**Kick-off: robot vacuum with mop pad**

We need a household robot that vacuums and wet-mops hard floors in one pass, for a brand selling online to people in flats and small houses. It is a low-to-middle-priced product, so cost matters a great deal. Plan for 100,000 a year.

Every return eats the margin. In its carton the robot must survive a 0.8 m courier drop. Owners must be able to change wearing parts and the battery at home with no more than a crosshead screwdriver. The dust container must be washable under the tap.

**Targets**
- Passes under furniture with 90 mm clear; no more than 370 mm across, to get between chair legs.
- No more than 2.5 kg empty; carries up to 0.35 kg of water and dust.
- At least 250 ml of dust and 200 ml of water. The pad stays damp for a whole run, but a parked robot must not wet a wooden floor.
- Travels at 300 mm/s; the fan gives 1,500 Pa.
- Runs 1.5 hours on hard floor, drawing 24 W at 14.4 V.
- Cleans along skirting boards, and turns on the spot beside a wall.
- Stops at stairs and any drop over 50 mm; crosses 10 mm thresholds with the mop removed.

**What it must fit**
- Our existing dock: two contacts for 16 mm square pads, 72 mm apart, under the front of the robot; a 38 kHz infrared beacon.
- Our existing 19 V, 0.6 A adapter with a 5.5 × 2.1 mm barrel plug. A full charge takes no more than 8 hours.
- The lithium battery must be certified to UN 38.3, since the robot ships with it installed.

**Who makes it**
We are a plastics moulder with an assembly line. Our moulds may have side slides, but no unscrewing or collapsing cores. Assembly is by hand, with electric screwdrivers and small presses. Electronics and motors are bought in.

---

**What the floor and the courier ask**

At the limits the robot weighs 2.5 + 0.35 = 2.85 kg, or 28 N. I assume that carpet, brushes and wet cloth together drag with a quarter of that, 7 N. Half the weight on each tyre is 14 N. A carton drop sends much more from the roof to the wheels, so that path needs solid stops. The 90 mm gap governs the height: tank, dust bin and filter have to be stacked in it.

**Choices that fix the layout**

| Question | Chosen | Rejected | Why |
|---|---|---|---|
| Outline | round, 330 | square front, 330 wide | its corners swing at √(165² + 165²) = 233, so it cannot turn beside a wall |
| Finding its way | gyroscope, wheel encoders, infrared | scanning turret | about 20 more on an 80 body exceeds the 90 gap |
| Ride height | wheel arms rest on stops | arms float on springs | a full load would ground it (below) |
| Water | air pump and slit valves | wick fed by gravity | a wick goes on wetting a parked robot's floor |
| Fan | in the body | in the bin | the bin could not be rinsed |

The drive wheels sit near the middle, with a caster ahead and the bin and tank as one rear cassette. The battery lies ahead of the axle, which keeps the centre of mass forward when the tank is off. The roller lies 28 behind the axle. Its drive takes room on the right, so the 136 × 30.6 mouth sits 8.5 left of the middle.

**Keeping the roller at its height**

The bristles press only 1 mm into the floor: the roller's radius is 20 and its axis is 19 up. The wheel springs are estimated at 5.5 N per tyre, falling to 3 N over the 21 mm drop. That is 0.12 N/mm each. On floating arms, 0.35 kg more (3.4 N) would call for 3.4 / 0.24 = 14 mm of sinking, and the belly has only 10. So the arms rest on their upper stops, and the springs only push a wheel down into a dip.

Each stop is a rib directly over the axle. Crosses under the top shell stand 0.1 above the wheel housings, so a blow from above goes through housing, rib, gear case and axle to the wheel.

**Torque at each drive**

| Axis | Needed | Available |
|---|---|---|
| Wheel, radius 31 | 3.5 N × 0.031 = 0.11 N m | 0.15 rated, 0.45 peak |
| Roller | about 1.5 N × 0.02 = 0.03 N m | 0.042 rated, trips at 0.085 |
| Side brush | 3 × 0.1 N × 0.071 = 0.02 N m | 0.03 rated |

The drag forces are assumptions to be tested.

At 300 mm/s a wheel turns at 92 rpm. Three spur stages give 46/12 × 50/12 × 42/12 = 56 to 1, so the motor runs near 5,200 rpm, below its 6,000. At peak torque the last mesh carries 0.45 / 0.0168 = 27 N. Over a face of 5.4 and module 0.8 that is 6 MPa, or about 20 MPa with the tooth-form factor, and 7 at the rated torque. Handbooks allow acetal roughly 25 for long life, but warm, moist PA6 less, so the gears' life is to be tested. The wheel overhangs the long axle bush, which carries 14 × 21.25 / 14.2 = 21 N, or 0.4 MPa on 6 × 8.

The roller is geared 6.25 to 1 and turns at 1,300 rpm. One axle design serves both wheels and the roller. The side brushes reach 134 + 71 − 165 = 40 beyond the rim.

**Air in, dust kept, water held back**

Air passes the mouth, the roller chamber, a 54 × 13 port, the bin, a mesh, a pleated filter and a duct to the fan. Foam seals the ports. At the cassette's two ports only narrow beads press it, so the cassette slides home easily. A rubber flap shuts the dirt port when the fan stops.

The tank has no vent. Its slit valves open at 15 mbar, while 12 mm of water gives only 1.2 mbar. The pump is pulsed to deliver 2.5 ml a minute, so 230 ml lasts 92 minutes.

**Sensing edges, walls and the dock**

Three infrared pairs look down at the front and sides. Three more boards look forward through the bumper's window and carry the beacon receivers. The bumper moves 3 mm and breaks light barriers. At full speed that takes 10 ms, so the forward sensors must slow the robot first.

**Pieces and how they are made**

| Pieces | Material | Process | What it asks of the shape |
|---|---|---|---|
| Chassis, shell, bumper, bin, tank, duct, gear cases | ABS | injection moulding | draft, walls near 2, side slides for ports |
| Gears | acetal against PA6 | injection moulding | webs, or a pinion's end, to carry the gates |
| Latch, caster cup, levers | acetal | injection moulding | sliding or springy faces |
| Tyres, caster tread, brush hubs | TPU | moulded over hard cores | keys that hold the core |
| Axles | stainless steel 420 | headed, hardened, ground | one collar, stepped diameters |
| Flap; blades; seals; warning label | EPDM; rubber; foam; PC film | die cutting | flat outlines |
| Charging plates | nickel-plated steel | stamping | legs folded over in the deck |
| Boards | FR4 | assembled outside | screws or slots |

Tank and duct are closed by ultrasonic welding, since our moulds cannot form a hollow vessel. Tapping screws in cored holes avoid unscrewing cores.

Motors, fan, air pump, valves, filter, bristles and the four-cell 18650 pack are bought.

**Two-pole plugs that cannot be swapped dangerously**

Looms run from the main board's edges, with loops to the button and the forward sensors, and keep out of the wet bay. A silicone hose joins the pump to the nozzle that enters the tank. The upright two-pole plugs use four connector series: one each for the 14.4 V loads, the drop switches, the fused roller and the 19 V inputs. With a common series, a drop switch plugged into a brush socket could short the battery.

**Building it and opening it again**

Wheel modules and the roller drive are built first. Sensors, brush motors, wheels, roller unit, fan, duct and main board then go into the chassis from above. The cassette slides in, and the top shell goes on. With the cassette drawn out, six screws are driven from below. Bumper, battery, roller and brushes follow.

The owner unclips the guard to lift out the roller, and pulls out the caster wheel. Each side brush has one screw and the battery hatch two.

**Check against the brief**

- Height under 90: met, 80.3 over the button.
- Width under 370: met, 331 over the bumper pad and about 342 over the soft brush tips.
- Mass under 2.5 kg: estimated at 2.2 kg; to be weighed.
- Payload 0.35 kg: the drives have the torque. It sits 104 behind the axle, so a full load moves the centre of mass (0.35 × 104 − 2.2 × 7) / 2.55 = 8 behind it, and the robot leans on its mop pad; to be tested.
- Dust 250 ml: missed, though the room is there, about 15,000 mm² × 21 = 315 ml below the mesh. The dirt port starts only 6 above the bin's floor, so how full the bin gets before dust blocks the flap is to be tested. Level, 250 ml lies 250,000 / 15,000 = 17 deep and buries most of the port: it must start higher and be flatter and wider, its fit under the lid and beside the fan duct to be worked out.
- Water 200 ml: met, 230 ml. Damp for a whole run: to be tested. Dry when parked: missed on bare wood, since 5 °C of warming adds 1,013 × 5 / 293 = 17 mbar in the tank and opens the valves, and the damp pad lies on the floor. A thin waterproof mat under dock and robot, not in the model yet, could help; 400 wide, it would reach 400 / 2 − 165 = 35 beyond the robot's sides. A robot that stops elsewhere still wets the wood, so the tank needs a vent that opens whenever mopping stops, and the pad a lift.
- 300 mm/s: met by gearing, which asks 5,200 of the motor's 6,000 rpm. 1,500 Pa: the fan's rating; suction at the mouth to be tested.
- 1.5 hours: 14.4 × 2.6 / 24 = 1.56 h on hard floor with a new battery, little in hand. The fan's 15 W leaves 9 for all else, so draw and run time are to be tested. Carpet at 2.8 A gives only 0.9 h.
- Turning on the spot: met by the round rim, which swings 165.8 about the axle's middle against 165.5 at the side; the bumper gives 1.5 sideways. Skirting boards: the brushes reach about 5 beyond the robot's side; pick-up to be tested.
- Drops over 50: to be tested, above all beside dark floors.
- Thresholds of 10: to be tested. The caster's domed cup meets a square edge before its wheel does, on a slope of about 30°; it may balk there, and the guard and the drive's bulge, 5 and 4 off the floor, may scrape; they would then need longer ramps. Climbing takes 10.8 N × 0.023 m = 0.25 N m a wheel, within the 0.45 peak, if the lugs grip the edge.
- Dock pads: met, 16 square and 72 apart. Barrel socket: met. Beacon range: to be tested.
- Charge in 8 hours: 2.6 / 0.5 = 5.2 h plus the taper; to be tested.
- Carton drop: to be tested, once the carton's cushions are designed.
- Home service: met for battery, roller, side brushes, caster wheel, filter and cloth; missed for the tyres, which need cassette, top shell and wheel housing off. For the buyer: may a workshop change them, or must the wheels come out from below, with new wells and housings? Washable bin: met with the paper filter taken out; its foam seals must dry.
- UN 38.3: the pack supplier's certificate is to be obtained.
- Cost: not costed; to be priced before release, with the mould cavities and line time that 100,000 a year asks.

Known weak spots: the robot is not built for an adult to stand on. People will step on it, so a yellow label on its top, 50 across, shows a crossed-out sole, and a test under an adult's weight must show what shell and axles bear and that the battery stays whole. Empty, the centre of mass is only about 7 mm ahead of the axle; it must move to at least 0.35 × 104 / 2.2 = 17, or a full load takes the weight off the caster and its motion sensor. The six-pole plugs of wheels and forward sensors are alike, and only lead length and assembly order keep them apart; the wheels' need a series of their own.

**Dust, wet wood and an adult's weight: not yet fit to sell**

The model that follows still lacks the higher dirt port, the tank's vent, the pad's lift, the wheels' own plugs and the shift of mass. These and the test under an adult's weight hold up its release, as does the buyer's answer on the tyres.

design.py (build123d, millimetres) builds the pieces and their assembly, and ends with product, the parts list, where each made piece names the folder of its shop programs. Its other words: bodies: what moves as one, the first standing still; joins: how the copies of a body hold; joints: a tree, each at 0 in the pose drawn; stops: copies that meet at the end of a range; couples: gears, screws, belts and cables; followers: pushed along until they touch; rolls: how it runs on the floor; springs: their two ends; cables: drawn only; order: each copy with the way it comes from, and how far; show: about six seconds of the product at work; along: threaded on before the wire is fixed; limbs: a latch, tab or flap that bends as part of its piece; yearly: how many are made in a year; spec: the ratings, loads, sizes and flows of such a product; drives: what moves each axis; tools: tool points with their payload. Part 1 of 4:

FILE: design.py
"""Round robot vacuum with a mop. It stands on the floor with its front toward -y; +x is its left."""
import math

from build123d import *

# ---------------------------------------------------------------- body
WALL, THIN = 2, 1.8
DRAFT, DEEP = 1, 0.6                    # degrees, on low and on tall walls
BODY_R, BUMPER_R, HEIGHT = 161.5, 165, 80
BELLY, LEDGE = 10, 22                   # undersides of the deck and of the ledge round it
DECK, LEDGE_TOP = BELLY + WALL, LEDGE + WALL
SHELF = DECK + WALL                     # top of the frames behind hatch and guard
RAMP_R, LEDGE_R, FRONT_R = 132, 144, 158.8
RIM_W, RIM_H, RECESSES = 1.7, 0.8, [(0, 3.5), (16.7, 8), (69, 8)]  # under the ledge: its rear rim, and shallow recesses as (angle from the front, width)
REAR_R, REAR_Y = 169.5, -12             # the flatter arc in which ledge and bin end
CEILING, BROW, PANEL_R, PANEL_T = 77, 74, 148, 1
TOWERS, TOWER_TOP = [(63.5, -106.5), (139.5, 8), (120, 75)], 58  # the last pair lies behind the tank
GAP_AT, GAP_SLOPE, GAP_W = 148, 0.5, 8  # the slanted gap behind each end of the bumper
VENT_ANGLES = range(22, 40, 3)
BUTTON_AT, BUTTON_D, BUTTON_SCREW, BUTTON_Z = (0, 0), 20, 16, 69
INLET_X, INLET_Z, ROCKER_Y, JACK_Y = 150, 35, 29, 43
WARNING_AT, WARNING_D, WARNING_T = (0, 80), 50, 0.2  # the label on the top panel; it stays below the button's crown

# ---------------------------------------------------------------- screws: (pilot hole, clearance hole, boss)
BIG, SMALL, FLANGED = (2.3, 3.2, 6), (1.75, 2.4, 4.8), (2.1, 2.9, 5.6)

# ---------------------------------------------------------------- bumper
BUMP, FLOAT = 3, 1.5                    # travel to the rear and to each side
BUMPER_IN, BUMPER_RING, STRIP_IN, STRIP_OUT = 161.7, 155.5, 147.5, 163
STRIP_Z, RING_Z = LEDGE - 2.3, LEDGE_TOP + 0.3
STRIP_SCREW_R, STRIP_ANGLES = 158, (11.7, 34.5, 59.7, 82.2)
PAD_Z = (28, 36)
PEG, PEG_D = (60, -141), 4
WINDOW_X, WINDOW_Z, WINDOW_R = 120, (51, 69), 163.4
EYE_ANGLES, EYE_Z, EYE_R, EYE_RIB_R = (-40, 0, 40), 60, 156.8, 153.4  # obstacle sensors
EYE_BOARD, EYE_X, BEACON_AT = (-10, 10, -3, 11), 2.8, (4.4, 6.6)  # on each board the reflex pair, and above it two receivers for the dock's beacon
LEVER_AT, LEVER_Z, NOSE, LEVER_SEAT, LEVER_FLAG = (26, -139), 31, (25, -11.8), 15, 32
LEVER_SPRING, BARRIER_AT, BARRIER_Z = 11, (58, -124), 26
VANE_X, VANE_EDGE, VANE_BACK = 25, 0.8, 1.4  # the flag's end is a wedge, thinnest where it enters the barrier's slot
BARRIER_W, CHEEK_T, CHEEK_Y, CHEEK_PLAY = 6, 1.2, (-10.5, -7), 0.15  # two cheeks keep each barrier from turning about its screw

# ---------------------------------------------------------------- sensors, contacts, battery
CLIFFS = [((0, -139.5), 180), ((138.5, -34.5), -101.5), ((-138.5, -34.5), 101.5)]
CLIFF_PAD, CLIFF_Z, IR_SCREW, IR_PLUG, IR_BOARD, BOARD_T = 14, 30, 7.5, 1.2, (-10, 10, -3, 10.3), 1.6
LENS_D, LENS_Z, LENS_TILT, LEAD_X, LEAD_PITCH = 3, 17, 17, 7, 2.54  # emitter and receiver lean so that their axes cross on the floor
PLATE_AT, PLATE, PLATE_T, PLATE_Z, PLATE_LEG = (36, -116.5), 16, 0.4, 9, 10
FINGER_Y, FINGER_FOLD, TAG_Y, TAG_TOP = 1, 4, 2.2, DECK + 7  # each leg is slit into a finger that is folded over and a solder tag that stands
PANE, PANE_T = (-10.3, 10.3, -2.3, 2.3), 1  # the cliff sensors' windows
HATCH, HATCH_EARS, HATCH_TONGUES = (1, 72, -85.5, -10.5), [(-1, -16.5), (74, -16.5)], (18, 40)
EAR_TOP, CELL_Z, BAY_ROOF, PAD_T = 13.6, 14, 34.2, 2
CELL_D, SLEEVE_T, PACK_L, PACK_BOARD = 18.5, 0.15, 66.6, (14, 62, -34.5, -22)  # the largest 18650 cells, and their protection board
PLUG_BAY, PLUG_ROOF, PLUG_AT = (10, 66, -35.3, -11.5), 53.5, (30, -19)  # room for the pack's board, its leads and two fingers
PLUG, PLUG_PITCH, PLUG_ENDS = (-4.9, 4.9, -3.4, 3.4), 3, (-11.2, 13.4)  # Micro-Fit 3.0 with three poles, mated

# ---------------------------------------------------------------- caster and side brushes
CASTER_Y, CASTER_WELL, CASTER_ROOF, TRAIL, CASTER_D, CASTER_W, CASTER_TURN = -114, 41, 34, 7, 22, 19, -9
CASTER_DRUM, BLOCK_W, BLOCK_Z = 7.6, 4, 1.5  # the roller's white core, and the blocks on it
CASTER_PIN, NOTCH_X, NOTCH_W = 3, 14.2, 5.2  # the roller's axle, and the notch in the cup at each of its ends
JAW_X, JAW_ROOT, JAW_TIP, JAW_GRIP, JAW_CREST, JAW_L = 13.2, 1.2, 0.5, 0.25, 1.3, 2  # the springy jaw in each notch; crest and length below the axle's middle
STEM_D, STEM_JOURNAL, WATCH_Y, WATCH_Z = 4, 10, 10, 42  # stem and motion sensor
BRUSH_AT, BRUSH_R, HUB_D, ARM_R, ARM_OFFSET, BRUSH_TURN = (99.5, -90), 71, 21, 25, 2.3, {1: 34, -1: 80}
DISH_Z, DISH_R, DISH_TOP_R = 17, 27.5, 20
TUFT_Z, TUFT_TILT = 5.5, 14             # at the arm's tip; left straight, a tuft would end 6 below the floor
SWEEPER_Z, SWEEPER_MOTOR, SWEEPER_EAR_Z = 24.5, (-13.5, -16), 30
SWEEPER_EARS = [(-24.5, -28.5), (-11.2, 14.7), (17.5, 9)]

# ---------------------------------------------------------------- wheels
WHEEL_D, WHEEL_W, RIM_D, LUGS, LUG_H = 62, 15.5, 53, 36, 2
WELL = [(95, -43), (130.5, -43), (130.5, 17), (113.5, 17), (113.5, 29), (95, 29)]
CURB = [(94.5, -70.5), (131, -70.5), (131, 17.5), (114, 17.5), (114, 29.5), (94.5, 29.5)]
CASE_X, PIVOT_Y, PIVOT_Z, AXLE = 113.5, -54.5, 36, (50, -5)
DROP, HORN_CLEAR = 25, 1.5  # degrees: on a level floor the arms rest on their upper stops; lifted, they hang out by DROP
HOUSING_TOP, HOUSING_EARS = 66, [(104, 36.5), (138, -8), (125, -77.5)]
HOUSING_TIES, CUP_Z = [(104, 30.5), (132, -8), (125, -71.5)], 46  # where each cupped ear meets the wall, and its top
HORN, HORN_T, HORN_EYE, WEB_T = 38, 3.8, (3.5, 37), 2.4
SPRING_X, SPRING_Z, ANCHOR_Y, DROP_SWITCH = CASE_X + WEB_T / 2, PIVOT_Z + HORN_EYE[1], 3, (125.6, -30.5)
SLEEVE_D, TRUNNION_D, SWITCH_HOLE, MOTOR_TURN = 27.4, 8, 3.25, 110
CASE_SPLIT, CASE_W, PIN_FLOOR = 11, 16, 0.9
LANE_A, LANE_B = (2.4, 7.8), (8.4, 13.4)  # the gears' two planes
AXLE_D, STUB_D, HEX, BUSH_D, BUSH_Z, COLLAR, GEAR_SEAT = 6, 4, 5, 10, (-6.2, 1.8), (2, 3), 9.8  # one steel axle serves wheels and roller
HEX_Z, HUB_SCREW_Z = (-13, -6.5), -14.6
# Gears as (module, teeth, profile shift): 56 to 1 at the wheels, 6.25 to 1 at the roller
PINION, FIRST, FIRST_PINION = (0.5, 12, 0.3), (0.5, 46, -0.3), (0.6, 12, 0.3)
SECOND, SECOND_PINION, OUTPUT = (0.6, 50, -0.3), (0.8, 12, 0.3), (0.8, 42, -0.3)
ROLLER_PINION, IDLER, ROLLER_GEAR = (0.6, 16, 0.3), (0.8, 32, -0.3), (0.8, 24, 0.3)

# ---------------------------------------------------------------- roller
ROLLER_X, ROLLER_Y, ROLLER_Z, ROLLER_L, ROLLER_D, CORE_D, ROLLER_TURN = 8.5, 23.5, 19, 135, 40, 17, 14  # the bristles press 1 into the floor
GROOVE_Z, VEE, ROW_END, ROLLER_HEX = 6, 2.2, 66, 8.2
GUARD, MOUTH, MOUTH_Z = (-70, 92.5, -3, 52.5), (-59.5, 76.5, 8, 38.6), 5
LATCHES, LATCH_W, GUARD_TONGUES, SCRAPER_TABS = (-44.5, 61.5), 18, (-45, 62), (-63, -36.5, -9, 9, 36.5, 63)
BULGE, BULGE_Z = (-94.3, 9.5, 37.5), 4
CHAMBER, THROAT, CAP_END = (-62, 82, 2.9, 44.1), (-20, 38), 90.5
CHAMBER_EARS, CHAMBER_EAR_Z = [(-20, -2.6), (30, -2.6), (-34, 49), (52, 49)], 22
DRIVE_X, DRIVE_MOUNTS, NOSE_D = 76, [(11.5, 14), (-16, 4)], 15

# ---------------------------------------------------------------- air, water and the rear cassette
BULKHEAD, BAY_X, RAIL_X = (54, 56.5), 107, 100.3
DIRT_PORT, AIR_PORT, SEAL_W = (-18, 36, 28, 41), (-56, -16, 59.5, 68.5), 6
DIRT_FACE, AIR_FACE, SEAL_T, BEAD_W, BEAD_H = 58.5, 58.85, 4, 1.2, 1.6  # only a narrow bead presses the foam: 37%, and 25% once the latch has taken up its play
FLAP, FLAP_T, FLAP_GLUE, FLAP_OPEN = (-21, 39, 25.5, 48.5), 0.5, 6, 55
FAN_AT, FAN_Z, FAN_TOP, DUCT_Z, DUCT_R, DUCT_END, DUCT_ROOF, DUCT_TOP = (-36, -68), 14.5, 43, 45, 26, 52.7, 56, 73
DUCT_EARS = [(4, -55), (-68, -85), (-69, 47)]
MOON_Y = -4                             # centre of the cloth's and the tank's arcs
TANK_R, TANK_Y, TANK_Z, TANK_TOP, WELD_T = 159, 57.2, 4, 19.7, 0.1
TANK_RIM, TANK_HOOKS, HOOK_W, HOOK_L, DETENT_Y, DETENT_H = TANK_TOP - THIN, [(60, 57.6), (-60, 57.6), (0, 147.5)], 12, 3, 100, 0.6  # pushed forward by HOOK_L, the tank comes off the bin
PUMP_AT, PUMP_D, PUMP_L, NOZZLE_AT, SPIGOT_Y, SPIGOT_TOP, VALVE_D = (-118, 41), 12, 34, (-90, 13), 50.5, 24, 4.5
NOZZLE_D, NOZZLE_END, NOZZLE_CONE = 3, TANK_Y + 2.2, 0.5  # the nozzle squeezes the wall of the tank's air valve by a quarter
BIN_X, BIN_Y, BIN_TOP, LID_TOP, RUNNER_Y = 100, 62.6, 55, 73.5, (82, 127)
HINGE_Y, HINGE_X, HINGE_HOLE, LID_OPEN = 60.1, 85, 1.98, 180.5
BIN_RIM, GASKET_T, TAB_X, TAB_Y, TAB_OPEN, BARB_Z, BARB_W = 53, 3, BIN_X + 0.1, 102, 5, 41, 8  # two tabs hold the lid down on its gasket
FILL_AT, OUTLETS, TAPES = (125, 71), [(-60, 100), (0, 100), (60, 100)], [(-95, 74), (95, 74), (0, 135)]
FILTER, FILTER_Z, FILTER_TOP, FRAME_SCREWS = (-60, 60, 78, 122), 44.6, 53.6, [(80, 75), (72, 116)]
FENCE_Z, MESH_TONGUES = 42.8, (-40, 40)
POCKET_X, POCKET_Y, POCKET_Z, POST_Y, POST_TOP, CATCH_Z, CATCH_TRAVEL = 17.5, 134, 40.5, 139.5, 56, 49, 3.5
GUIDE, GUIDE_TOP, GUIDE_PLAY = (12.1, 14.7, 147, 156), 73, 0.2  # the latch slides on two blades that reach up to its hooks
CLOTH_R, CLOTH_Y, PILE_T = 157, 56, 1.5  # the floor squeezes the cloth by 0.5

# ---------------------------------------------------------------- main board
BOARD, BOARD_Z, BOARD_HOLES = (-66, 66, -97, -25), 59, [(54, -80), (54, -42)]
SOCKETS = {  # name: (x, y, turn)
    "right barrier": (-57, -92, 0), "right eye": (-45, -92, 0), "contacts": (-33, -92, 0), "front cliff": (-17, -92, 0),
    "middle eye": (0, -92, 0), "caster": (17, -92, 0), "left eye": (45, -92, 0), "left barrier": (57, -92, 0),
    "left brush": (62, -81, -90), "left wheel": (62, -66, -90), "left drop": (62, -54, -90), "left cliff": (62, -42, -90),
    "right brush": (-62, -81, 90), "right wheel": (-62, -66, 90), "right drop": (-62, -54, 90), "right cliff": (-62, -42, 90),
    "pump": (-52, -30, 0), "fan": (-40, -30, 0), "roller": (-10.5, -30, 0), "button": (1.5, -30, 0), "jack": (55, -30, 0),
    "battery": (14.5, -39.5, 180), "switch": (44, -39.5, 180)}
SIDE_ENTRY, VH_PITCH, VH_Z = ("battery", "switch"), 3.96, 4.4  # these two JST VH plugs lie flat, 10 high under 16 of headroom
SERIES = {"left drop": "ZH", "right drop": "ZH", "roller": "XH", "jack": "EH", "contacts": "EH"}  # the other upright plugs are JST PH: two-pole plugs are alike only where their pins are
PIN_PITCH = {"ZH": 1.5, "PH": 2, "XH": 2.5, "EH": 2.5}
SIDES = (1, -1)
ADD, CUT, KEEP = Mode.ADD, Mode.SUBTRACT, Mode.INTERSECT


# ================================================================ sketches and features
def polar(radius, angle, origin=(0, 0)):
    return origin[0] + radius * math.cos(math.radians(angle)), origin[1] + radius * math.sin(math.radians(angle))


def heading(p, q):
    return math.degrees(math.atan2(q[1] - p[1], q[0] - p[0]))


def apex(p, from_p, q, from_q):
    """The point at these distances from p and q, to the left of the way from p to q."""
    d = math.dist(p, q)
    return polar(from_p, heading(p, q) + math.degrees(math.acos((from_p ** 2 + d * d - from_q ** 2) / (2 * from_p * d))), p)


def pairs(*places):
    """Each place on the left and on the right."""
    return [(side * x, y) for x, y in places for side in SIDES]


def discs(d, *places):
    with BuildSketch() as sketch:
        with Locations(*(places or [(0, 0)])):
            Circle(d / 2)
    return sketch.sketch


def patch(x0, x1, y0, y1, r=0, more=0):
    with BuildSketch() as sketch:
        with Locations(((x0 + x1) / 2, (y0 + y1) / 2)):
            size = abs(x1 - x0) + 2 * more, abs(y1 - y0) + 2 * more
            RectangleRounded(*size, r) if r else Rectangle(*size)
    return sketch.sketch


def figure(*corners):
    """A polygon; a third number rounds that corner."""
    points = [c[:2] for c in corners]
    if sum(a[0] * b[1] - b[0] * a[1] for a, b in zip(points, points[1:] + points[:1])) < 0:
        points.reverse()
    with BuildSketch() as sketch:
        Polygon(*points, align=None)
        for x, y, r in (c for c in corners if len(c) == 3):
            fillet(sketch.vertices().sort_by_distance((x, y, 0))[0], r)
    return sketch.sketch


def link(a, b, width):
    with BuildSketch() as sketch:
        SlotCenterPoint(((a[0] + b[0]) / 2, (a[1] + b[1]) / 2), b, width)
    return sketch.sketch


def hexagon(across_flats):
    with BuildSketch() as sketch:
        RegularPolygon(across_flats / 2, 6, major_radius=False)
    return sketch.sketch


def joined(*shapes, less=(), within=None, r=0, more=0):
    """Sketches made one, trimmed, with every corner rounded by r, and grown by more."""
    with BuildSketch() as sketch:
        for shape in shapes:
            add(shape)
        if within:
            add(within, mode=KEEP)
        for shape in less:
            add(shape, mode=CUT)
        if r:
            fillet([v for v in sketch.vertices() if is_corner(sketch.sketch, v)], r)
        if more:
            offset(amount=more, kind=Kind.INTERSECTION)
    return sketch.sketch


def is_corner(sketch, vertex):
    ways = [e.tangent_at(end) for e in sketch.edges() for end in (0, 1) if (e.position_at(end) - Vector(vertex)).length < 1e-4]
    return len(ways) == 2 and abs(ways[0].dot(ways[1])) < 0.99


def blended(circles, blend):
    """The outline round a chain of (centre, radius), with the nooks between them rounded by blend."""
    circle, angle, nooks = min(circles, key=lambda c: c[0][0] - c[1]), 180, []
    while len(nooks) < 2 or nooks[-1] != nooks[0]:
        at, r = circle
        ahead = [(apex(q, s + blend, at, r + blend), (q, s)) for q, s in circles if abs(r - s) < math.dist(at, q) < r + s + 2 * blend]
        nook, circle = min(ahead, key=lambda hit: (heading(at, hit[0]) - angle) % 360)
        angle = heading(circle[0], nook)
        nooks.append((nook, circle))
    arc = lambda at, r, a, b: Edge.make_three_point_arc(*[polar(r, a + (b - a) % 360 * part, at) for part in (0, 0.5, 1)])
    edges = []
    for (before, (at, r)), (nook, (following, _)) in zip(nooks, nooks[1:]):
        edges += [arc(at, r, heading(at, before), heading(at, nook)), arc(nook, blend, heading(nook, following), heading(nook, at))]
    return Sketch([Face(Wire(edges))])


def twice(sketch):
    return joined(sketch, sketch.mirror(Plane.YZ))


def rise(sketch, start, end, draft=DRAFT, mode=ADD, plane=Plane.XY):
    """Extrudes a sketch from one level of a plane to another; with draft it narrows toward the end."""
    faces = [f if f.normal_at().Z > 0 else -f for f in sketch.faces()]
    solids = extrude(faces, abs(end - start), dir=(0, 0, 1), taper=draft, mode=Mode.PRIVATE).solids()
    add([plane.offset(start) * (s if end > start else s.mirror(Plane.XY)) for s in solids], mode=mode)


def sink(sketch, start, end, draft=DRAFT, plane=Plane.XY):
    rise(sketch, start, end, draft, CUT, plane)


def across(sketch, x0, x1, mode=ADD, draft=0):
    """Extrudes a side view (y, z) along x."""
    rise(sketch, x0, x1, draft, mode, Plane.YZ)


def along(sketch, y0, y1, mode=ADD, draft=0):
    """Extrudes a front view (x, z) along y."""
    rise(sketch, -y0, -y1, draft, mode, Plane.XZ)


def spin(section, *places, mode=ADD):
    """Revolves a section (r, z) about an upright axis at each place."""
    solid = revolve(Plane.XZ * section, Axis.Z, mode=Mode.PRIVATE)
    add([Pos(*place) * solid for place in places or [(0, 0)]], mode=mode)


def vault(side_view, plan, start, end):
    """What a side view and a drafted plan have in common."""
    with BuildPart() as body:
        rise(plan, start, end)
        across(side_view, -200, 200, KEEP)
    return body.part


def fence(plan, thick, start, end, draft=DEEP):
    """A wall round a plan, drafted on both faces."""
    with BuildPart() as body:
        rise(joined(plan, more=thick), start, end, draft)
        sink(joined(plan, more=abs(end - start) * math.tan(math.radians(draft))), end, start, draft)
    return body.part


def pilots(places, mouth, floor, screw=BIG):
    """Cored holes for tapping screws, with a lead-in."""
    r, way = screw[0] / 2 + 0.03, math.copysign(1, floor - mouth)
    spin(figure((0, mouth), (r + 0.3, mouth), (r, mouth + 0.3 * way), (r - abs(floor - mouth) / 100, floor), (0, floor)), *places, mode=CUT)


def bush_seat(d, at, mouth, floor, plane=Plane.XY):
    """A drafted bore with six straight ribs, which the bush crushes as it goes in."""
    ribs = [Location((*at, 0), (0, 0, a)) * figure((d / 2 - 0.4, 0), (d / 2 + 0.6, -1), (d / 2 + 0.6, 1)) for a in range(0, 360, 60)]
    sink(discs(d + 0.45, at), mouth, floor, plane=plane)
    rise(joined(*ribs), floor, floor - math.copysign(min(7, abs(floor - mouth) - 0.6), floor - mouth), plane=plane)
    sink(discs(d - 0.2, at), mouth, floor, 0, plane)


def weld_bead(middle, z, way, welded):
    """The energy director along a seam: a sharp ridge as moulded, a flat film once ultrasound has melted it."""
    wide, high, draft = (1.4, WELD_T, 0) if welded else (0.6, 0.4, 32)
    return fence(joined(middle, more=-wide / 2), wide, z, z + way * high, draft)


def handed(part):
    with BuildPart() as other:
        add(part.mirror(Plane.YZ))
    return other.part


# ================================================================ gears
def span(a, b):
    return a[0] * (a[1] + b[1]) / 2


def tip(gear):
    return gear[0] * (gear[1] / 2 + 1 + gear[2])


def teeth(gear):
    """Involute teeth of 20 degrees with a moulding's backlash; the first points along x."""
    module, count, shift = gear
    pressure = math.radians(20)
    base, root = module * count / 2 * math.cos(pressure), tip(gear) - 2.25 * module
    involute = lambda a: math.tan(a) - a
    half = lambda r: math.degrees((math.pi / 2 + 2 * shift * math.tan(pressure) - 0.12) / count + involute(pressure) - involute(math.acos(min(base / r, 1))))
    foot = max(base, root)
    radii = foot, (foot + tip(gear)) / 2, tip(gear)
    edges = []
    for k in range(count):
        turn = 360 * k / count
        up, down = ([polar(r, turn + s * half(r)) for r in radii] for s in (-1, 1))
        feet = [polar(root, turn - half(foot)), polar(root, turn + half(foot)), polar(root, turn + 360 / count - half(foot))]
        edges += [Edge.make_three_point_arc(*up), Edge.make_line(up[2], down[2]), Edge.make_three_point_arc(*down[::-1]), Edge.make_line(feet[1], feet[2])]
        if foot > root:
            edges += [Edge.make_line(feet[0], up[0]), Edge.make_line(down[0], feet[1])]
    return Sketch([Face(Wire(edges))])


def meshed(turn, gear, at, mate, mate_at):
    """How the mate is turned when the gear stands at turn."""
    way = heading(at, mate_at)
    return way + 180 + 180 / mate[1] - (turn - way) * gear[1] / mate[1]


# The wheel's train, seen from the left with the pivot at the origin, and the roller's, with the roller there
FIRST_AT = polar(span(PINION, FIRST), 20)
SECOND_AT = apex(FIRST_AT, span(FIRST_PINION, SECOND), AXLE, span(SECOND_PINION, OUTPUT))
IDLER_AT = polar(span(ROLLER_GEAR, IDLER), 113)
COUNTER_AT = polar(span(IDLER, SECOND_PINION), 208, IDLER_AT)
DRIVE_AT = polar(span(SECOND, ROLLER_PINION), 186, COUNTER_AT)
WHEEL_MOTOR_SCREWS = [polar(8.5, MOTOR_TURN + a) for a in (0, 180)]
DRIVE_MOTOR_SCREWS = [polar(8, a, DRIVE_AT) for a in (90, 270)]
WHEEL_ROOMS = [((0, 0), 11.8), (FIRST_AT, tip(FIRST) + 0.7), (SECOND_AT, tip(SECOND) + 0.7), (AXLE, tip(OUTPUT) + 0.7)]
DRIVE_ROOMS = [((0, 0), tip(ROLLER_GEAR) + 0.4), (IDLER_AT, tip(IDLER) + 0.7), (COUNTER_AT, tip(SECOND) + 0.7), (DRIVE_AT, 11.3)]
CASE_SCREWS = [polar(WHEEL_ROOMS[k][1] + 3.5, a, WHEEL_ROOMS[k][0]) for k, a in ((2, 255), (1, 100), (3, 70))]
DRIVE_SCREWS = [polar(DRIVE_ROOMS[k][1] + 3.5, a, DRIVE_ROOMS[k][0]) for k, a in ((0, 10), (1, 90), (3, 170))]
STRIP_SCREWS = pairs(*[polar(STRIP_SCREW_R, a - 90) for a in STRIP_ANGLES])
CLIFF_PLACES = [Location((*at, 0), (0, 0, turn)) for at, turn in CLIFFS]
CLIFF_SCREWS = [polar(IR_SCREW, turn + 90, at) for at, turn in CLIFFS]
WATCH_SCREW = (0, CASTER_Y + WATCH_Y + IR_SCREW)
SWEEPER_SCREWS = pairs(*[(BRUSH_AT[0] + x, BRUSH_AT[1] + y) for x, y in SWEEPER_EARS])


def at_cliffs(sketch):
    return joined(*[place * sketch for place in CLIFF_PLACES])


def rear_arc(x, y, more=0):
    """All that lies inside the rear arc, behind y and within x of the middle."""
    return joined(discs(2 * (REAR_R + more), (0, REAR_Y)), within=patch(-x - more, x + more, y - more, 170))


def gap_edge(y, *rest):
    """A plan that starts on the slanted line of the bumper's gap, at y, on both sides."""
    half = [(GAP_AT - 8, y - 8 * GAP_SLOPE), (170, y + (170 - GAP_AT) * GAP_SLOPE), *rest]
    return figure(*half, *[(-x, y) for x, y in half[::-1]])


# ================================================================ chassis
def chassis_plan():
    gaps = twice(figure((GAP_AT, 0), (170, (170 - GAP_AT) * GAP_SLOPE), (170, 1), (GAP_AT, 1 - (170 - GAP_AT) * GAP_SLOPE)))
    boss_ways = [patch(x - FLOAT, x + FLOAT, -190, y + BUMP, 2.8, 2.8) for x, y in STRIP_SCREWS]
    r = PEG_D / 2
    slot = twice(figure((0, -r), (1.1, -r), (r + FLOAT, FLOAT - 1.1), (r + FLOAT, r + BUMP), (0, r + BUMP)))  # its V centres the bumper
    peg_slots = [Location((*at, 0)) * slot for at in pairs(PEG)]
    return joined(discs(2 * FRONT_R), joined(discs(2 * BODY_R), within=rear_arc(170, 0)),
                  less=[gaps, *boss_ways, *peg_slots, patch(-RAIL_X, RAIL_X, BULKHEAD[1], 170)])


def ledge_steps(more=0):
    """Beside each wheel the ledge is wider, and the ramp ends in a step."""
    return twice(joined(figure((137.5, -30), (147, -30), (147, 0), (138, -6)), more=more))


def ledge_rim():
    rear = joined(joined(discs(2 * BODY_R), within=rear_arc(170, -10)), within=gap_edge(0, (170, 170)))
    return joined(rear, less=[joined(rear, more=-RIM_W), patch(RIM_W - GAP_AT, GAP_AT - RIM_W, -10, 10), patch(-BAY_X - 1, BAY_X + 1, 0, 170)])


def belly_room():
    """The hollow of the dished deck, as far back as the bulkhead."""
    with BuildPart() as room:
        spin(figure((0, DECK), (RAMP_R - 0.8, DECK, 6), (LEDGE_R + 0.2, LEDGE_TOP + 1), (0, LEDGE_TOP + 1)))
        sink(ledge_steps(WALL), BELLY, LEDGE_TOP, 0)
        spin(figure((0, BELLY), (DISH_R + 2.9, BELLY), (DISH_TOP_R + 0.8, DISH_Z + WALL), (0, DISH_Z + WALL)), *pairs(BRUSH_AT), mode=CUT)
        across(figure((BULKHEAD[0] - 0.15, BELLY), (BULKHEAD[0], LEDGE_TOP), (BULKHEAD[0], 30), (170, 30), (170, BELLY)), -170, 170, CUT)
    return room.part


def under_belly():
    """All that lies under the ramp, the ledge and the brushes' dishes, but for the pads that hang there."""
    with BuildPart() as air:
        spin(figure((RAMP_R - 6, BELLY - 1), (RAMP_R - 6, BELLY - 0.05), (RAMP_R, BELLY - 0.05, 8), (LEDGE_R, LEDGE), (170, LEDGE), (170, BELLY - 1)))
        rise(ledge_steps(), BELLY - 1, LEDGE)
        spin(figure((0, BELLY - 2), (DISH_R + 4, BELLY - 2), (DISH_R + 4, BELLY - 0.1), (DISH_R, BELLY - 0.1, 5), (DISH_TOP_R, DISH_Z, 4), (0, DISH_Z)), *pairs(BRUSH_AT))
        across(figure((BULKHEAD[1] - 0.2, BELLY - 1), (BULKHEAD[1], LEDGE), (170, LEDGE), (170, BELLY - 1)), -170, 170)
        sink(at_cliffs(figure((-12.8, -1.5), (-10.5, -4), (10.5, -4), (12.8, -1.5), (12.8, 2.5), (11.3, 4), (-11.3, 4), (-12.8, 2.5))), LEDGE + 1, CLIFF_PAD)
        spin(figure((0, DISH_Z), (11.2, DISH_Z), (11.3, DISH_Z - 1.5), (12.5, DISH_Z - 1.5), (12.7, LEDGE + 1), (0, LEDGE + 1)), *pairs(BRUSH_AT), mode=CUT)
    return air.part


def hatch_plan(more=0):
    tab = patch(LATCHES[1] - 9.5, LATCHES[1] + 9.5, -14, -8.8)
    return joined(patch(*HATCH, 3), discs(9, *HATCH_EARS), tab, more=more)


def bulge_view(low, more=0):
    """Side view of the bulge under the roller's drive."""
    y0, y1 = BULGE[1] - more, BULGE[2] + more
    return figure((y0, DECK - 1), (y0 + 0.6, low - more, 5 + more), (y1 - 0.6, low - more, 5 + more), (y1, DECK - 1))


CELL_BAY = (HATCH[0] + 1.2, HATCH[1] - 1.2, HATCH[2] - 0.3, HATCH[3] + 0.3)
PORTS = (DIRT_PORT, DIRT_FACE), (AIR_PORT, AIR_FACE)


def hatch_notches():
    return joined(*[patch(x - 5.6, x + 5.6, HATCH[2] - 4, HATCH[2] + 4) for x in HATCH_TONGUES])


def guard_windows():
    return joined(*[patch(x - 6.3, x + 6.3, DECK, SHELF + 0.4) for x in GUARD_TONGUES])


def inlet_holes():
    return joined(patch(ROCKER_Y - 4.25, ROCKER_Y + 4.25, INLET_Z - 6.75, INLET_Z + 6.75), discs(8.2, (JACK_Y, INLET_Z)))


def nozzle():
    """Its cone finds the tank's air valve wherever the cassette lies in its play"""
    r, root = NOZZLE_D / 2, BULKHEAD[1] - 1
    with BuildPart() as plug:
        spin(figure((0, root), (r, root), (r - 0.05, NOZZLE_END - NOZZLE_CONE), (r - 0.45, NOZZLE_END), (0, NOZZLE_END)))
    return facing_rear(NOZZLE_AT[0], 0, NOZZLE_AT[1]) * plug.part


def nozzle_bore():
    with BuildPart() as bore:
        along(discs(1.3, NOZZLE_AT), NOZZLE_END + 0.1, SPIGOT_Y, draft=DEEP)
    return bore.part


def lens_flank(z):
    """How far from a cliff sensor's middle the ramp that aims a lens lies at this height."""
    tilt = math.radians(LENS_TILT)
    return z * math.tan(tilt) + (LENS_D / 2 + 0.15) / math.cos(tilt)


def lens_ramps():
    low, high = CLIFF_PAD + 2.4, LENS_Z + 3
    with BuildPart() as ramps:
        along(twice(figure((lens_flank(low), low), (10.5, low), (10.5, high), (lens_flank(high), high))), -0.6, 0.6)
    return ramps.part


def make_chassis():
    root = BELLY + 1
    seat_x, seat_y = LEVER_AT[0] + LEVER_SEAT, LEVER_AT[1] + 2 + LEVER_SPRING
    with BuildPart() as chassis:
        rise(chassis_plan(), BELLY, LEDGE_TOP, 0)
        add(belly_room(), mode=CUT)
        # walls, towers and bosses that stand on the deck
        curb = fence(figure(*CURB), WALL, root, PIVOT_Z)
        add([curb, curb.mirror(Plane.YZ), fence(discs(39.2, FAN_AT), 1.6, root, 20, DRAFT)])
        rise(discs(10.8, *pairs(*TOWERS)), root, TOWER_TOP, DEEP)
        rise(discs(CASTER_WELL + 2 * WALL, (0, CASTER_Y)), root, CASTER_ROOF + WALL)
        rise(discs(8.5, (0, CASTER_Y)), CASTER_ROOF + 1, CASTER_ROOF + STEM_JOURNAL)
        rise(joined(discs(SMALL[2], WATCH_SCREW), twice(patch(8, 9.5, WATCH_SCREW[1] - 8, WATCH_SCREW[1]))), CASTER_ROOF + 1, WATCH_Z)
        rise(patch(*CELL_BAY, 3, WALL), root, BAY_ROOF + WALL, DEEP)
        rise(patch(*PLUG_BAY, 1.5, WALL), BAY_ROOF + 1, PLUG_ROOF + WALL, DEEP)
        rise(joined(hatch_plan(WALL), patch(*GUARD, 2, THIN + 0.3)), root, SHELF, 0)
        rise(discs(12.6, *HATCH_EARS), root, EAR_TOP + THIN)
        rise(discs(SMALL[2] + 0.4, *HATCH_EARS), EAR_TOP, 21)
        rise(at_cliffs(patch(-11.5, 11.5, -3.8, 3.8, 1)), root, CLIFF_Z, DEEP)
        rise(discs(SMALL[2] + 0.2, *CLIFF_SCREWS), LEDGE + 1, CLIFF_Z)
        rise(discs(SMALL[2] + 0.4, *SWEEPER_SCREWS), root, SWEEPER_EAR_Z, DEEP)
        rise(discs(BIG[2] + 0.2, *pairs(*HOUSING_EARS)), root, PIVOT_Z, DEEP)
        rise(twice(joined(*[link(ear, tie, 1.6) for ear, tie in zip(HOUSING_EARS, HOUSING_TIES)])), root, PIVOT_Z - 2, DEEP)
        x, y = TOWERS[1]  # this tower joins the wheel well's wall, which is thinned there
        rise(twice(patch(CURB[1][0] + 1, x - 3, y - 3.5, y + 3.5)), root, PIVOT_Z, DEEP)
        sink(twice(patch(CURB[1][0] - 1, CURB[1][0] + 1.1, y - 3, y + 3)), PIVOT_Z, DECK, DEEP)
        rise(discs(BIG[2], *CHAMBER_EARS), root, CHAMBER_EAR_Z, DEEP)
        rise(discs(BIG[2] + 0.4, *DUCT_EARS[1:]), root, DUCT_Z, DEEP)
        rise(discs(BIG[2], DUCT_EARS[0]), BAY_ROOF + 1, DUCT_Z, DEEP)
        rise(discs(BIG[2] + 0.3, *BOARD_HOLES), BAY_ROOF + 1, BOARD_Z, DEEP)
        rise(discs(7, *pairs(LEVER_AT)), root, LEVER_Z - 3)
        rise(discs(5, *pairs(LEVER_AT)), LEVER_Z - 3, LEVER_Z + 3.2, 0)
        rise(discs(SMALL[2] + 0.4, *pairs(BARRIER_AT)), root, BARRIER_Z)
        cheek = BARRIER_W / 2 + CHEEK_PLAY
        rise(twice(Pos(*BARRIER_AT) * twice(patch(cheek, cheek + CHEEK_T, *CHEEK_Y))), LEDGE, BARRIER_Z + 1.5, DEEP)
        rise(twice(joined(patch(seat_x - 5, seat_x + 5, seat_y - 5, seat_y + THIN), less=[patch(seat_x - 3, seat_x + 3, seat_y - 6, seat_y - 0.2)])), root, LEVER_Z + 4, DEEP)
        rise(twice(patch(seat_x - 0.8, seat_x + 0.8, seat_y - 5, seat_y + 1)), root, LEVER_Z - 2.8, DEEP)
        add(vault(figure((CHAMBER[3], root), (CHAMBER[3], SHELF), (55, DIRT_PORT[2] + 0.5), (55, root)), patch(THROAT[0] + 0.2, THROAT[1] - 0.2, 40, 56), root, 30))
        rise(discs(PUMP_D + 3.6, PUMP_AT), root, 20)
        add(under_belly(), mode=CUT)
        rise(ledge_rim(), LEDGE, LEDGE - RIM_H, 0)
        sink(twice(joined(*[Rot(0, 0, a) * patch(-w / 2, w / 2, -LEDGE_R - 8, -LEDGE_R - 0.3) for a, w in RECESSES])), LEDGE, LEDGE + 0.4, 0)
        sink(discs(3.6, *SWEEPER_SCREWS[2:4]), BELLY, DISH_Z + 0.5, 0)
        # the air pump's seat, and the passage from its hose to the nozzle that enters the tank
        bush_seat(PUMP_D, PUMP_AT, 20, DECK)
        x, z = NOZZLE_AT
        rise(patch(x - 2, x + 2, SPIGOT_Y - 2, BULKHEAD[0] + 0.5, 1), root, z + 2.2)
        rise(discs(3.2, (x, SPIGOT_Y)), z, SPIGOT_TOP)
        add(nozzle())
        add(nozzle_bore(), mode=CUT)
        sink(discs(1.6, (x, SPIGOT_Y)), SPIGOT_TOP, z - 0.8, DEEP)
        # the cassette's bay with its two ports, the rim that centres the shell, the wall for switch and socket
        bay = [(BAY_X + 2.5, BULKHEAD[0]), (BAY_X + 2.5, 114), (BAY_X, 116), (BAY_X, BULKHEAD[1])]
        rise(figure(*bay, *[(-x, y) for x, y in bay[::-1]]), LEDGE_TOP, CEILING - 0.2, DEEP)
        for port, face in PORTS:
            along(patch(*port, 3.5, 3), BULKHEAD[1] - 1, face, draft=DRAFT)
            along(patch(*port, 1), face, BULKHEAD[0] - 1, CUT, DRAFT)
        rise(joined(discs(2 * BODY_R - 5), less=[discs(2 * BODY_R - 8)], within=twice(patch(BAY_X + 5, 170, 58, 170))), LEDGE_TOP, LEDGE_TOP + 2.5, 0)
        rise(figure((INLET_X - 2.2, 20), (157, 20), (157, 21.8), (INLET_X, 21.8), (INLET_X, 51), (INLET_X - 2.2, 51)), LEDGE_TOP, INLET_Z + 11, DEEP)
        across(inlet_holes(), INLET_X - 3, INLET_X + 1, CUT)
        # wheel wells and the arms' bearings
        sink(twice(figure(*WELL)), BELLY - 1, LEDGE, 0)
        for side in SIDES:
            across(discs(SLEEVE_D + 0.3, (PIVOT_Y, PIVOT_Z)), side * 91, side * 96, CUT)
            across(discs(TRUNNION_D + 0.3, (PIVOT_Y, PIVOT_Z)), side * 130, side * 134, CUT)
        # deep screw holes
        sink(discs(7.4, *pairs(*TOWERS)), BELLY - 1, TOWER_TOP - WALL, DEEP)
        sink(discs(BIG[1], *pairs(*TOWERS)), TOWER_TOP - 3, TOWER_TOP, 0)
        # caster well, with the stem's bearing and the motion sensor's slit
        sink(discs(CASTER_WELL, (0, CASTER_Y)), BELLY, CASTER_ROOF)
        sink(discs(STEM_D + 0.2, (0, CASTER_Y)), CASTER_ROOF, CASTER_ROOF + STEM_JOURNAL, 0)
        sink(patch(-6, 6, CASTER_Y + WATCH_Y - 2, CASTER_Y + WATCH_Y + 2, 1), CASTER_ROOF, CASTER_ROOF + WALL, 0)
        # cliff sensors, with a black wall between emitter and receiver; charging plates; side brush sockets
        sink(at_cliffs(twice(patch(0.6, 10, -2.4, 2.4))), CLIFF_Z, CLIFF_PAD + 2.4, DEEP)
        sink(at_cliffs(twice(patch(0.9, lens_flank(CLIFF_PAD + 2.4), -1.6, 1.6))), CLIFF_PAD, CLIFF_PAD + 2.4, 0)
        add([place * lens_ramps() for place in CLIFF_PLACES])
        sink(at_cliffs(patch(*PANE, 0.6, 0.15)), CLIFF_PAD, CLIFF_PAD + 0.2 + PANE_T, 0)
        x, y = PLATE_AT
        sink(twice(patch(x, x, y, y, 3.3, PLATE / 2 + 0.8)), BELLY, BELLY + 0.6, 0)
        rise(twice(patch(x, x, y, y, 2, PLATE / 2 - 1)), BELLY + 0.6, PLATE_Z + PLATE_T, 0)
        sink(twice(joined(*[patch(x + s * (PLATE / 2 - 0.8), x + s * (PLATE / 2 + 0.3), y - PLATE_LEG / 2 - 0.1, y + PLATE_LEG / 2 + 0.1) for s in SIDES])), BELLY, DECK + 0.5, 0)
        sink(discs(HUB_D, *pairs(BRUSH_AT)), LEDGE_TOP, DISH_Z + WALL)
        sink(discs(8.6, *pairs(BRUSH_AT)), DISH_Z, DISH_Z + WALL, 0)
        # battery bay, with notches for the hatch's tongues and a pocket where the pack is unplugged
        sink(hatch_plan(0.3), BELLY, DECK, 0)
        sink(discs(9.6, *HATCH_EARS), DECK, EAR_TOP, 0)
        sink(patch(*CELL_BAY, 2), DECK, BAY_ROOF, DEEP)
        sink(hatch_notches(), BAY_ROOF + WALL, DECK, DEEP)
        sink(patch(*PLUG_BAY, 1), BAY_ROOF, PLUG_ROOF, DEEP)
        sink(Location((*PLUG_AT, 0)) * patch(*PLUG, more=0.15), PLUG_ROOF, PLUG_ROOF + WALL, 0)
        # roller opening, the guard's seat, its catches and the bulge for the drive
        add(vault(bulge_view(BULGE_Z), patch(BULGE[0], GUARD[0] - 0.3, 0, 45, 2), root, 0))
        add(vault(figure((BULGE[1] + THIN, SHELF + 1), (BULGE[1] + 2.4, BULGE_Z + THIN, 3.2), (BULGE[2] - 2.4, BULGE_Z + THIN, 3.2), (BULGE[2] - THIN, SHELF + 1)),
                  patch(BULGE[0] + THIN, GUARD[0] - 2, 0, 45), SHELF + 1, 0), mode=CUT)
        sink(patch(*GUARD, 2, 0.3), BELLY, DECK, 0)
        sink(joined(patch(*CHAMBER), patch(GUARD[0] - 3, 0, ROLLER_Y - 10, ROLLER_Y + 10), patch(0, CAP_END, ROLLER_Y - 7.5, ROLLER_Y + 7.5)), BELLY - 1, SHELF + 0.1, 0)
        add(vault(figure((CHAMBER[3] + 1.5, BELLY), (CHAMBER[3] + 1.5, DECK + 1), (GUARD[3] + 0.05, DIRT_PORT[2] - 4.9), (GUARD[3] + 0.3, BELLY)),
                  patch(THROAT[0] + 2, THROAT[1] - 2, 40, 56), DECK, 30), mode=CUT)
        sink(joined(*[patch(x - 9.5, x + 9.5, -5.3, 1.2) for x in LATCHES]), BELLY, SHELF, 0)
        sink(joined(*[patch(x - 9.5, x + 9.5, -8.5, -5) for x in LATCHES]), BELLY, BELLY + 1, 0)
        along(guard_windows(), BULKHEAD[1] + 1, GUARD[3] - 4, CUT)
        # pilot holes
        pilots(pairs(HOUSING_EARS[0]), PIVOT_Z, SHELF)
        pilots(pairs(*HOUSING_EARS[1:]), PIVOT_Z, LEDGE_TOP + 0.2)
        pilots(CHAMBER_EARS, CHAMBER_EAR_Z, SHELF - 0.5)
        pilots(DUCT_EARS[:1], DUCT_Z, BAY_ROOF + WALL)
        pilots(DUCT_EARS[1:], DUCT_Z, 23)
        pilots(BOARD_HOLES, BOARD_Z, BAY_ROOF + 2 * WALL)
        pilots(HATCH_EARS, EAR_TOP, 19.7, SMALL)
        pilots(CLIFF_SCREWS, CLIFF_Z, LEDGE_TOP - 0.5, SMALL)
        pilots([WATCH_SCREW], WATCH_Z, CASTER_ROOF + WALL, SMALL)
        pilots(SWEEPER_SCREWS[:2] + SWEEPER_SCREWS[4:], SWEEPER_EAR_Z, LEDGE + 0.5, SMALL)
        pilots(SWEEPER_SCREWS[2:4], SWEEPER_EAR_Z, DISH_Z - 2, SMALL)
        pilots(pairs(BARRIER_AT), BARRIER_Z, 18, SMALL)
        pilots(pairs(LEVER_AT), LEVER_Z + 3.2, LEDGE, FLANGED)
    return chassis.part


def make_battery_hatch():
    with BuildPart() as hatch:
        rise(hatch_plan(), BELLY, DECK, 0)
        rise(discs(9, *HATCH_EARS), DECK, EAR_TOP, 0)
        rise(joined(*[patch(x - 0.6, x + 0.6, HATCH[2] + 3, HATCH[3] - 3) for x in (12, 36.5, 61)]), DECK, CELL_Z, 0)  # ribs under the cells
        rise(joined(*[patch(x - 5, x + 5, HATCH[2] - 2.5, HATCH[2] + 3) for x in HATCH_TONGUES]), DECK, DECK + 1.7, 0)  # tongues
        sink(patch(HATCH[0], HATCH[1], HATCH[2] - 3, HATCH[2]), DECK, DECK + 0.2, 0)
        sink(patch(HATCH[0] + 2.5, HATCH[1] - 2.5, -75, -22), BELLY, BELLY + 0.5, 0)  # seat of the label
        sink(discs(5, *HATCH_EARS), BELLY, DECK, 0)
        sink(discs(SMALL[1], *HATCH_EARS), DECK, EAR_TOP, 0)
    return hatch.part


def plate_with_legs(*finger):
    """The charging plate with a finger of this section, and a solder tag, on each side."""
    half, t, slit = PLATE / 2, PLATE_T, DECK - PLATE_Z - 2 * PLATE_T
    with BuildPart() as plate:
        rise(patch(0.8 - half, half - 0.8, -half, half, 2.5), 0, t, 0)
        along(twice(figure((half - 2, 0), (half, 0, 2 * t), (half, slit), (half - t, slit), (half - t, t, t), (half - 2, t))), -PLATE_LEG / 2, PLATE_LEG / 2)
        along(twice(figure((half - t, slit), (half, slit), *finger)), -PLATE_LEG / 2, FINGER_Y)
        along(twice(patch(half - t, half, slit, TAG_TOP - PLATE_Z)), TAG_Y, PLATE_LEG / 2)
    return plate.part


def make_charging_plate():
    """Its fingers are folded over on the dry side of the deck; the wire is soldered to the tip of a tag, clear of the plastic"""
    half, t, top = PLATE / 2, PLATE_T, DECK - PLATE_Z
    return plate_with_legs((half, top + t, 2 * t), (half - FINGER_FOLD, top + t), (half - FINGER_FOLD, top), (half - t, top, t))


def make_cliff_window():
    with BuildPart() as window:
        rise(patch(*PANE, 0.6), 0, PANE_T, 0)
    return window.part


# ================================================================ top shell
def shell_openings():
    """Where the skirt is left out: behind the bumper, at the cassette, the switch and the vents."""
    with BuildPart() as openings:
        rise(gap_edge(0.5, (170, -170)), LEDGE, BROW, DEEP)
        rise(patch(-BAY_X - 0.2, BAY_X + 0.2, 100, 170), LEDGE, BROW, DEEP)
        rise(patch(145, 170, 21.8, 49.5), LEDGE, INLET_Z + 10)
        rise(twice(joined(*[Rot(0, 0, a) * patch(155, 170, -1.7, 1.7) for a in VENT_ANGLES])), LEDGE, 52)
    return openings.part

def make_top_shell():
    top = HEIGHT - PANEL_T
    with BuildPart() as shell:
        spin(figure((0, CEILING), (BODY_R - 2.8, CEILING, 0.8), (BODY_R - 2.2, LEDGE_TOP), (BODY_R, LEDGE_TOP), (BODY_R - 0.6, HEIGHT, 2.5),
                    (PANEL_R + 0.2, HEIGHT), (PANEL_R + 0.2, top), (0, top)))
        add(shell_openings(), mode=CUT)
        rise(twice(figure((GAP_AT - 2.6, -14), (GAP_AT, -14), (GAP_AT, 0.3), (160.3, 6.4), (160.3, 9.3), (GAP_AT - 2.6, 1.9))), CEILING + 1, LEDGE_TOP, DEEP)  # cheeks in the bumper's gaps
        rise(discs(BIG[2] + 0.4, *pairs(*TOWERS)), CEILING + 1, TOWER_TOP, DEEP)
        button_screws = pairs((BUTTON_SCREW, BUTTON_AT[1]))
        rise(discs(SMALL[2], *button_screws), CEILING + 1, BUTTON_Z + BOARD_T)
        rise(joined(*[patch(-90, 90, y - 0.6, y + 0.6) for y in (-110, -35, 20)]), CEILING + 1, CEILING - 2, 0)
        rise(twice(patch(79.4, 80.6, -125, 50)), CEILING + 1, CEILING - 2, 0)
        x, y = CASE_X + 7.5, PIVOT_Y + AXLE[0]  # a foot on the lid bears through these crosses straight on the wheels' stops
        rise(twice(joined(patch(x - 2.3, x + 2.3, y - 0.7, y + 0.7), patch(x - 0.7, x + 0.7, y - 7, y + 7))), CEILING + 1, HOUSING_TOP + 0.1, DEEP)
        sink(discs(BUTTON_D + 0.4, BUTTON_AT), CEILING, top, 0)
        pilots(pairs(*TOWERS), TOWER_TOP, CEILING)
        pilots(button_screws, BUTTON_Z + BOARD_T, CEILING, SMALL)
    return shell.part


def make_top_panel():
    with BuildPart() as panel:
        rise(joined(discs(2 * PANEL_R), less=[discs(BUTTON_D + 0.4, BUTTON_AT)]), 0, PANEL_T, 0)
    return panel.part


def make_warning_label():
    """Nobody may stand on the robot: a sole is cut out, so that the black panel shows, and a bar is left across it"""
    sole = joined(link((0, 4), (0, 11), 14), patch(-4, 4, -12, 4), discs(10, (0, -12)))
    bar = Rot(0, 0, 45) * patch(-20, 20, -2, 2)
    with BuildPart() as label:
        rise(joined(discs(WARNING_D), less=[joined(sole, less=[bar])]), 0, WARNING_T, 0)
    return label.part


def make_button():
    """A silicone key: its skirt is squeezed between the shell and the board, and its crown bends down on to the switch."""
    r, foot = BUTTON_D / 2, BUTTON_Z + BOARD_T - 0.7
    with BuildPart() as button:
        spin(figure((0, 76.1), (2, 76.1), (2.2, 78.8), (r - 1.4, 78.8), (r - 1.2, 75.8), (r + 0.8, 75.8), (r + 1, foot), (r + 2.4, foot), (r + 2.2, CEILING),
                    (r, CEILING), (r - 0.1, HEIGHT + 0.3, 0.8), (0, HEIGHT + 0.3)))
    return button.part


# ================================================================ bumper
def bumper_reveal():
    """The window's seat, and behind it a hole for each emitter and each receiver"""
    x, z = BEACON_AT
    with BuildPart() as reveal:
        rise(joined(patch(-WINDOW_X, WINDOW_X, -200, -100), less=[discs(2 * WINDOW_R)]), *WINDOW_Z, 0)
        for angle in EYE_ANGLES:
            middle, slant = polar(BUMPER_IN + 0.4, angle - 90)[0], math.cos(math.radians(angle))
            for near, far, low, high in ((1.1, EYE_X + 3.2, -3, 3), (1.1, x + 3.4, z - 2.3, z + 2.25)):
                holes = [patch(middle + side * slant * near, middle + side * slant * far, -200, -100) for side in SIDES]
                rise(joined(*holes, less=[discs(2 * BUMPER_IN + 0.2)]), EYE_Z + low, EYE_Z + high, 0)
    return reveal.part


def make_bumper():
    foot, ring = STRIP_Z + WALL, RING_Z + WALL
    at_eyes = lambda sketch: joined(*[Rot(0, 0, a) * sketch for a in EYE_ANGLES])
    with BuildPart() as bumper:
        spin(figure((BUMPER_IN + 0.2, foot), (BUMPER_R - 0.8, foot), (BUMPER_R, RING_Z), (BUMPER_R - 0.55, BROW - 0.7, 1.2), (BUMPER_IN + 0.5, BROW - 0.7),
                    (BUMPER_IN, ring), (BUMPER_RING, ring), (BUMPER_RING, RING_Z), (BUMPER_IN + 0.1, RING_Z)))
        rise(gap_edge(-GAP_W, (170, -170)), STRIP_Z, BROW, DEEP, KEEP)
        rise(discs(SMALL[2] + 0.2, *STRIP_SCREWS), RING_Z + 1, 29)
        rise(discs(SMALL[2] + 0.2, *STRIP_SCREWS), RING_Z + 1, foot)
        rise(at_eyes(twice(patch(8.4, 12.2, -163.1, -EYE_RIB_R))), RING_Z, EYE_Z + 10, DEEP)  # slotted ribs for the sensor boards
        rise(at_eyes(patch(-1, 1, -163.1, 0.25 - EYE_R)), RING_Z + 1, EYE_Z + 10, DEEP)  # a wall between each board's left and right half
        sink(at_eyes(patch(*EYE_BOARD[:2], -EYE_R, BOARD_T + 0.25 - EYE_R)), EYE_Z + EYE_BOARD[2], BROW, 0)
        add(bumper_reveal(), mode=CUT)
        pilots(STRIP_SCREWS, foot, 27.8, SMALL)
    return bumper.part


def make_bumper_window():
    with BuildPart() as window:
        rise(joined(discs(2 * WINDOW_R + 2.6), less=[discs(2 * WINDOW_R)], within=patch(0.2 - WINDOW_X, WINDOW_X - 0.2, -200, 0)), WINDOW_Z[0] + 0.1, WINDOW_Z[1] - 0.1, 0)
    return window.part


def make_bumper_pad():
    """The soft band that meets furniture first; it thins out toward its ends."""
    with BuildPart() as pad:
        rise(joined(discs(2 * BUMPER_R + 2, (0, -1)), less=[discs(2 * BUMPER_R - 0.2)], within=patch(-170, 170, -170, -14)), *PAD_Z, 0)
    return pad.part


def make_bumper_strip():
    top = STRIP_Z + WALL
    notches = joined(*[place * figure((-17, 0), (-16, 5), (-10, 9), (10, 9), (16, 5), (17, 0)) for place in CLIFF_PLACES[1:]])
    scallops = twice(link(BRUSH_AT, (BRUSH_AT[0], BRUSH_AT[1] - BUMP), 26 + 2 * FLOAT))
    with BuildPart() as strip:
        rise(joined(discs(2 * STRIP_OUT), within=gap_edge(-GAP_W, (170, -170)), less=[discs(2 * STRIP_IN), notches, scallops]), STRIP_Z, top, 0)
        rise(discs(PEG_D, *pairs(PEG)), top, LEDGE_TOP, 0)  # they run in slots of the ledge
        sink(discs(4.6, *STRIP_SCREWS), STRIP_Z, STRIP_Z + 0.8, 0)
        sink(discs(SMALL[1], *STRIP_SCREWS), STRIP_Z, top, 0)
    return strip.part


def make_bumper_lever():
    """Flat, so that one piece serves both sides: a nose for the bumper, a spigot for the spring, a flag for the light barrier"""
    with BuildPart() as lever:
        rise(joined(patch(0, LEVER_FLAG + 2.5, -2, 2), link((18, -1), NOSE, 5), patch(LEVER_SEAT - 1.2, LEVER_SEAT + 1.2, 0, 5), less=[patch(LEVER_SEAT + 1.2, 30, 2, 5)]), -1.5, 1.5, 0)
        for side in SIDES:
            rise(discs(9), 0, 3 * side)
            across(figure((-2, side * VANE_BACK / 2), (2, side * VANE_EDGE / 2), (2, side * 2), (-2, side * 2)), VANE_X, LEVER_FLAG + 3, CUT)
        sink(discs(5.2), -3, 3, 0)
    return lever.part


# ================================================================ caster
CUP_R, CUP_DOME, CUP_TOP = CASTER_WELL / 2 - 0.8, (33, 38.5), 24.6  # the dome's radius and the height of its centre


def cup_section(depth, foot_r, top_r, top):
    """Half a section through the caster's cup: a dome below, a drafted drum above."""
    dome = joined(discs(2 * (CUP_DOME[0] - depth), (0, CUP_DOME[1])), within=patch(0, 30, 0, 20))
    return joined(dome, patch(0, 30, 15, 40), within=figure((0, 0), (foot_r, 0), (top_r, top), (0, top)))


def cup_pocket(more=0):
    return patch(-CASTER_W / 2 - 0.6, CASTER_W / 2 + 0.6, TRAIL - CASTER_D / 2 - 0.8, 30, 3 + more, more)


def axle_jaw():
    """Side view of the jaw ahead of the axle: it tapers from its root, and has a lead-in below its crest"""
    face, axle = TRAIL - CASTER_PIN / 2, CASTER_D / 2
    root, end = axle + CASTER_PIN / 2, axle - JAW_L
    return figure((face - JAW_ROOT, root), (face - JAW_TIP, end), (face, end), (face + JAW_GRIP, axle - JAW_CREST), (face, axle), (TRAIL, root))


def make_caster_cup():
    r, axle = CUP_R, CASTER_D / 2
    rear, roof = TRAIL + CASTER_PIN / 2, axle + CASTER_PIN / 2
    notch = joined(patch(rear - NOTCH_W, TRAIL, 0, roof), patch(TRAIL, rear, 0, axle))
    with BuildPart() as envelope:
        spin(cup_section(0, r + 0.2, r - 0.35, CASTER_ROOF))
    with BuildPart() as cup:
        spin(joined(cup_section(0, r + 0.2, r - 0.2, CUP_TOP), less=[cup_section(THIN, r - 2, r - 1.6, 30)]))
        rise(cup_pocket(THIN), 5, CUP_TOP)
        rise(patch(-16, 16, rear - NOTCH_W - 1.7, rear + 1.7), 5, roof + THIN)
        rise(discs(8), 24, CASTER_ROOF - 1.5)
        add(envelope.part, mode=KEEP)
        sink(cup_pocket(), 5, CUP_TOP - THIN)
        across(joined(notch, less=[axle_jaw()]), -JAW_X, JAW_X, CUT)
        for side in SIDES:
            across(notch, side * JAW_X, side * NOTCH_X, CUT)
        across(discs(CASTER_PIN, (TRAIL, axle)), -NOTCH_X, NOTCH_X, CUT)  # the axle clicks in here
        sink(patch(-6, 6, WATCH_Y - 2, WATCH_Y + 2, 1), 22, 25, 0)  # the motion sensor looks through here
        sink(discs(STEM_D - 0.05), CASTER_ROOF - 1.5, 24.3, 0)
    return cup.part


def caster_barrel():
    r, w = CASTER_D / 2, CASTER_W / 2
    with BuildPart() as barrel:
        spin(joined(discs(48, (r - 24, 0)), within=patch(0, r + 1, -w, w)))
    return barrel.part


def caster_blocks(side):
    return joined(*[Rot(0, 0, a + 30 * (1 + side)) * patch(CASTER_DRUM - 1, CASTER_D / 2 + 1, -BLOCK_W / 2, BLOCK_W / 2) for a in (0, 120, 240)])


def make_caster_core():
    """Its white blocks come up through the black tread, staggered, and give the motion sensor six pulses a turn."""
    r, w = CASTER_DRUM, CASTER_W / 2
    with BuildPart() as core:
        spin(figure((1.66, -w), (r - 0.15, -w), (r, -BLOCK_Z), (r, BLOCK_Z), (r - 0.15, w), (1.66, w), (1.56, 0)))
        for side in SIDES:
            rise(caster_blocks(side), side * BLOCK_Z, side * w)
            spin(figure((3.4, side * w), (3.6, side * 1), (r - 1.9, side * 1), (r - 1.7, side * w)), mode=CUT)  # cored from both ends
        add(caster_barrel(), mode=KEEP)
    return core.part


def make_caster_roller():
    with BuildPart() as roller:
        add(caster_barrel())
        sink(discs(2 * CASTER_DRUM - 2), -CASTER_W, CASTER_W, 0)
        add(make_caster_core(), mode=CUT)
    return roller.part


def make_caster_stem():
    r, groove = STEM_D / 2, STEM_JOURNAL + 0.2
    with BuildPart() as stem:
        spin(figure((0, -9), (r - 0.3, -9), (r, -8.7), (r, -1.5), (3.5, -1.5, 0.3), (3.5, 0, 0.3), (r, 0), (r, groove), (1.6, groove), (1.6, groove + 0.65),
                    (r, groove + 0.65), (r, 12.2), (r - 0.3, 12.5), (0, 12.5)))
    return stem.part
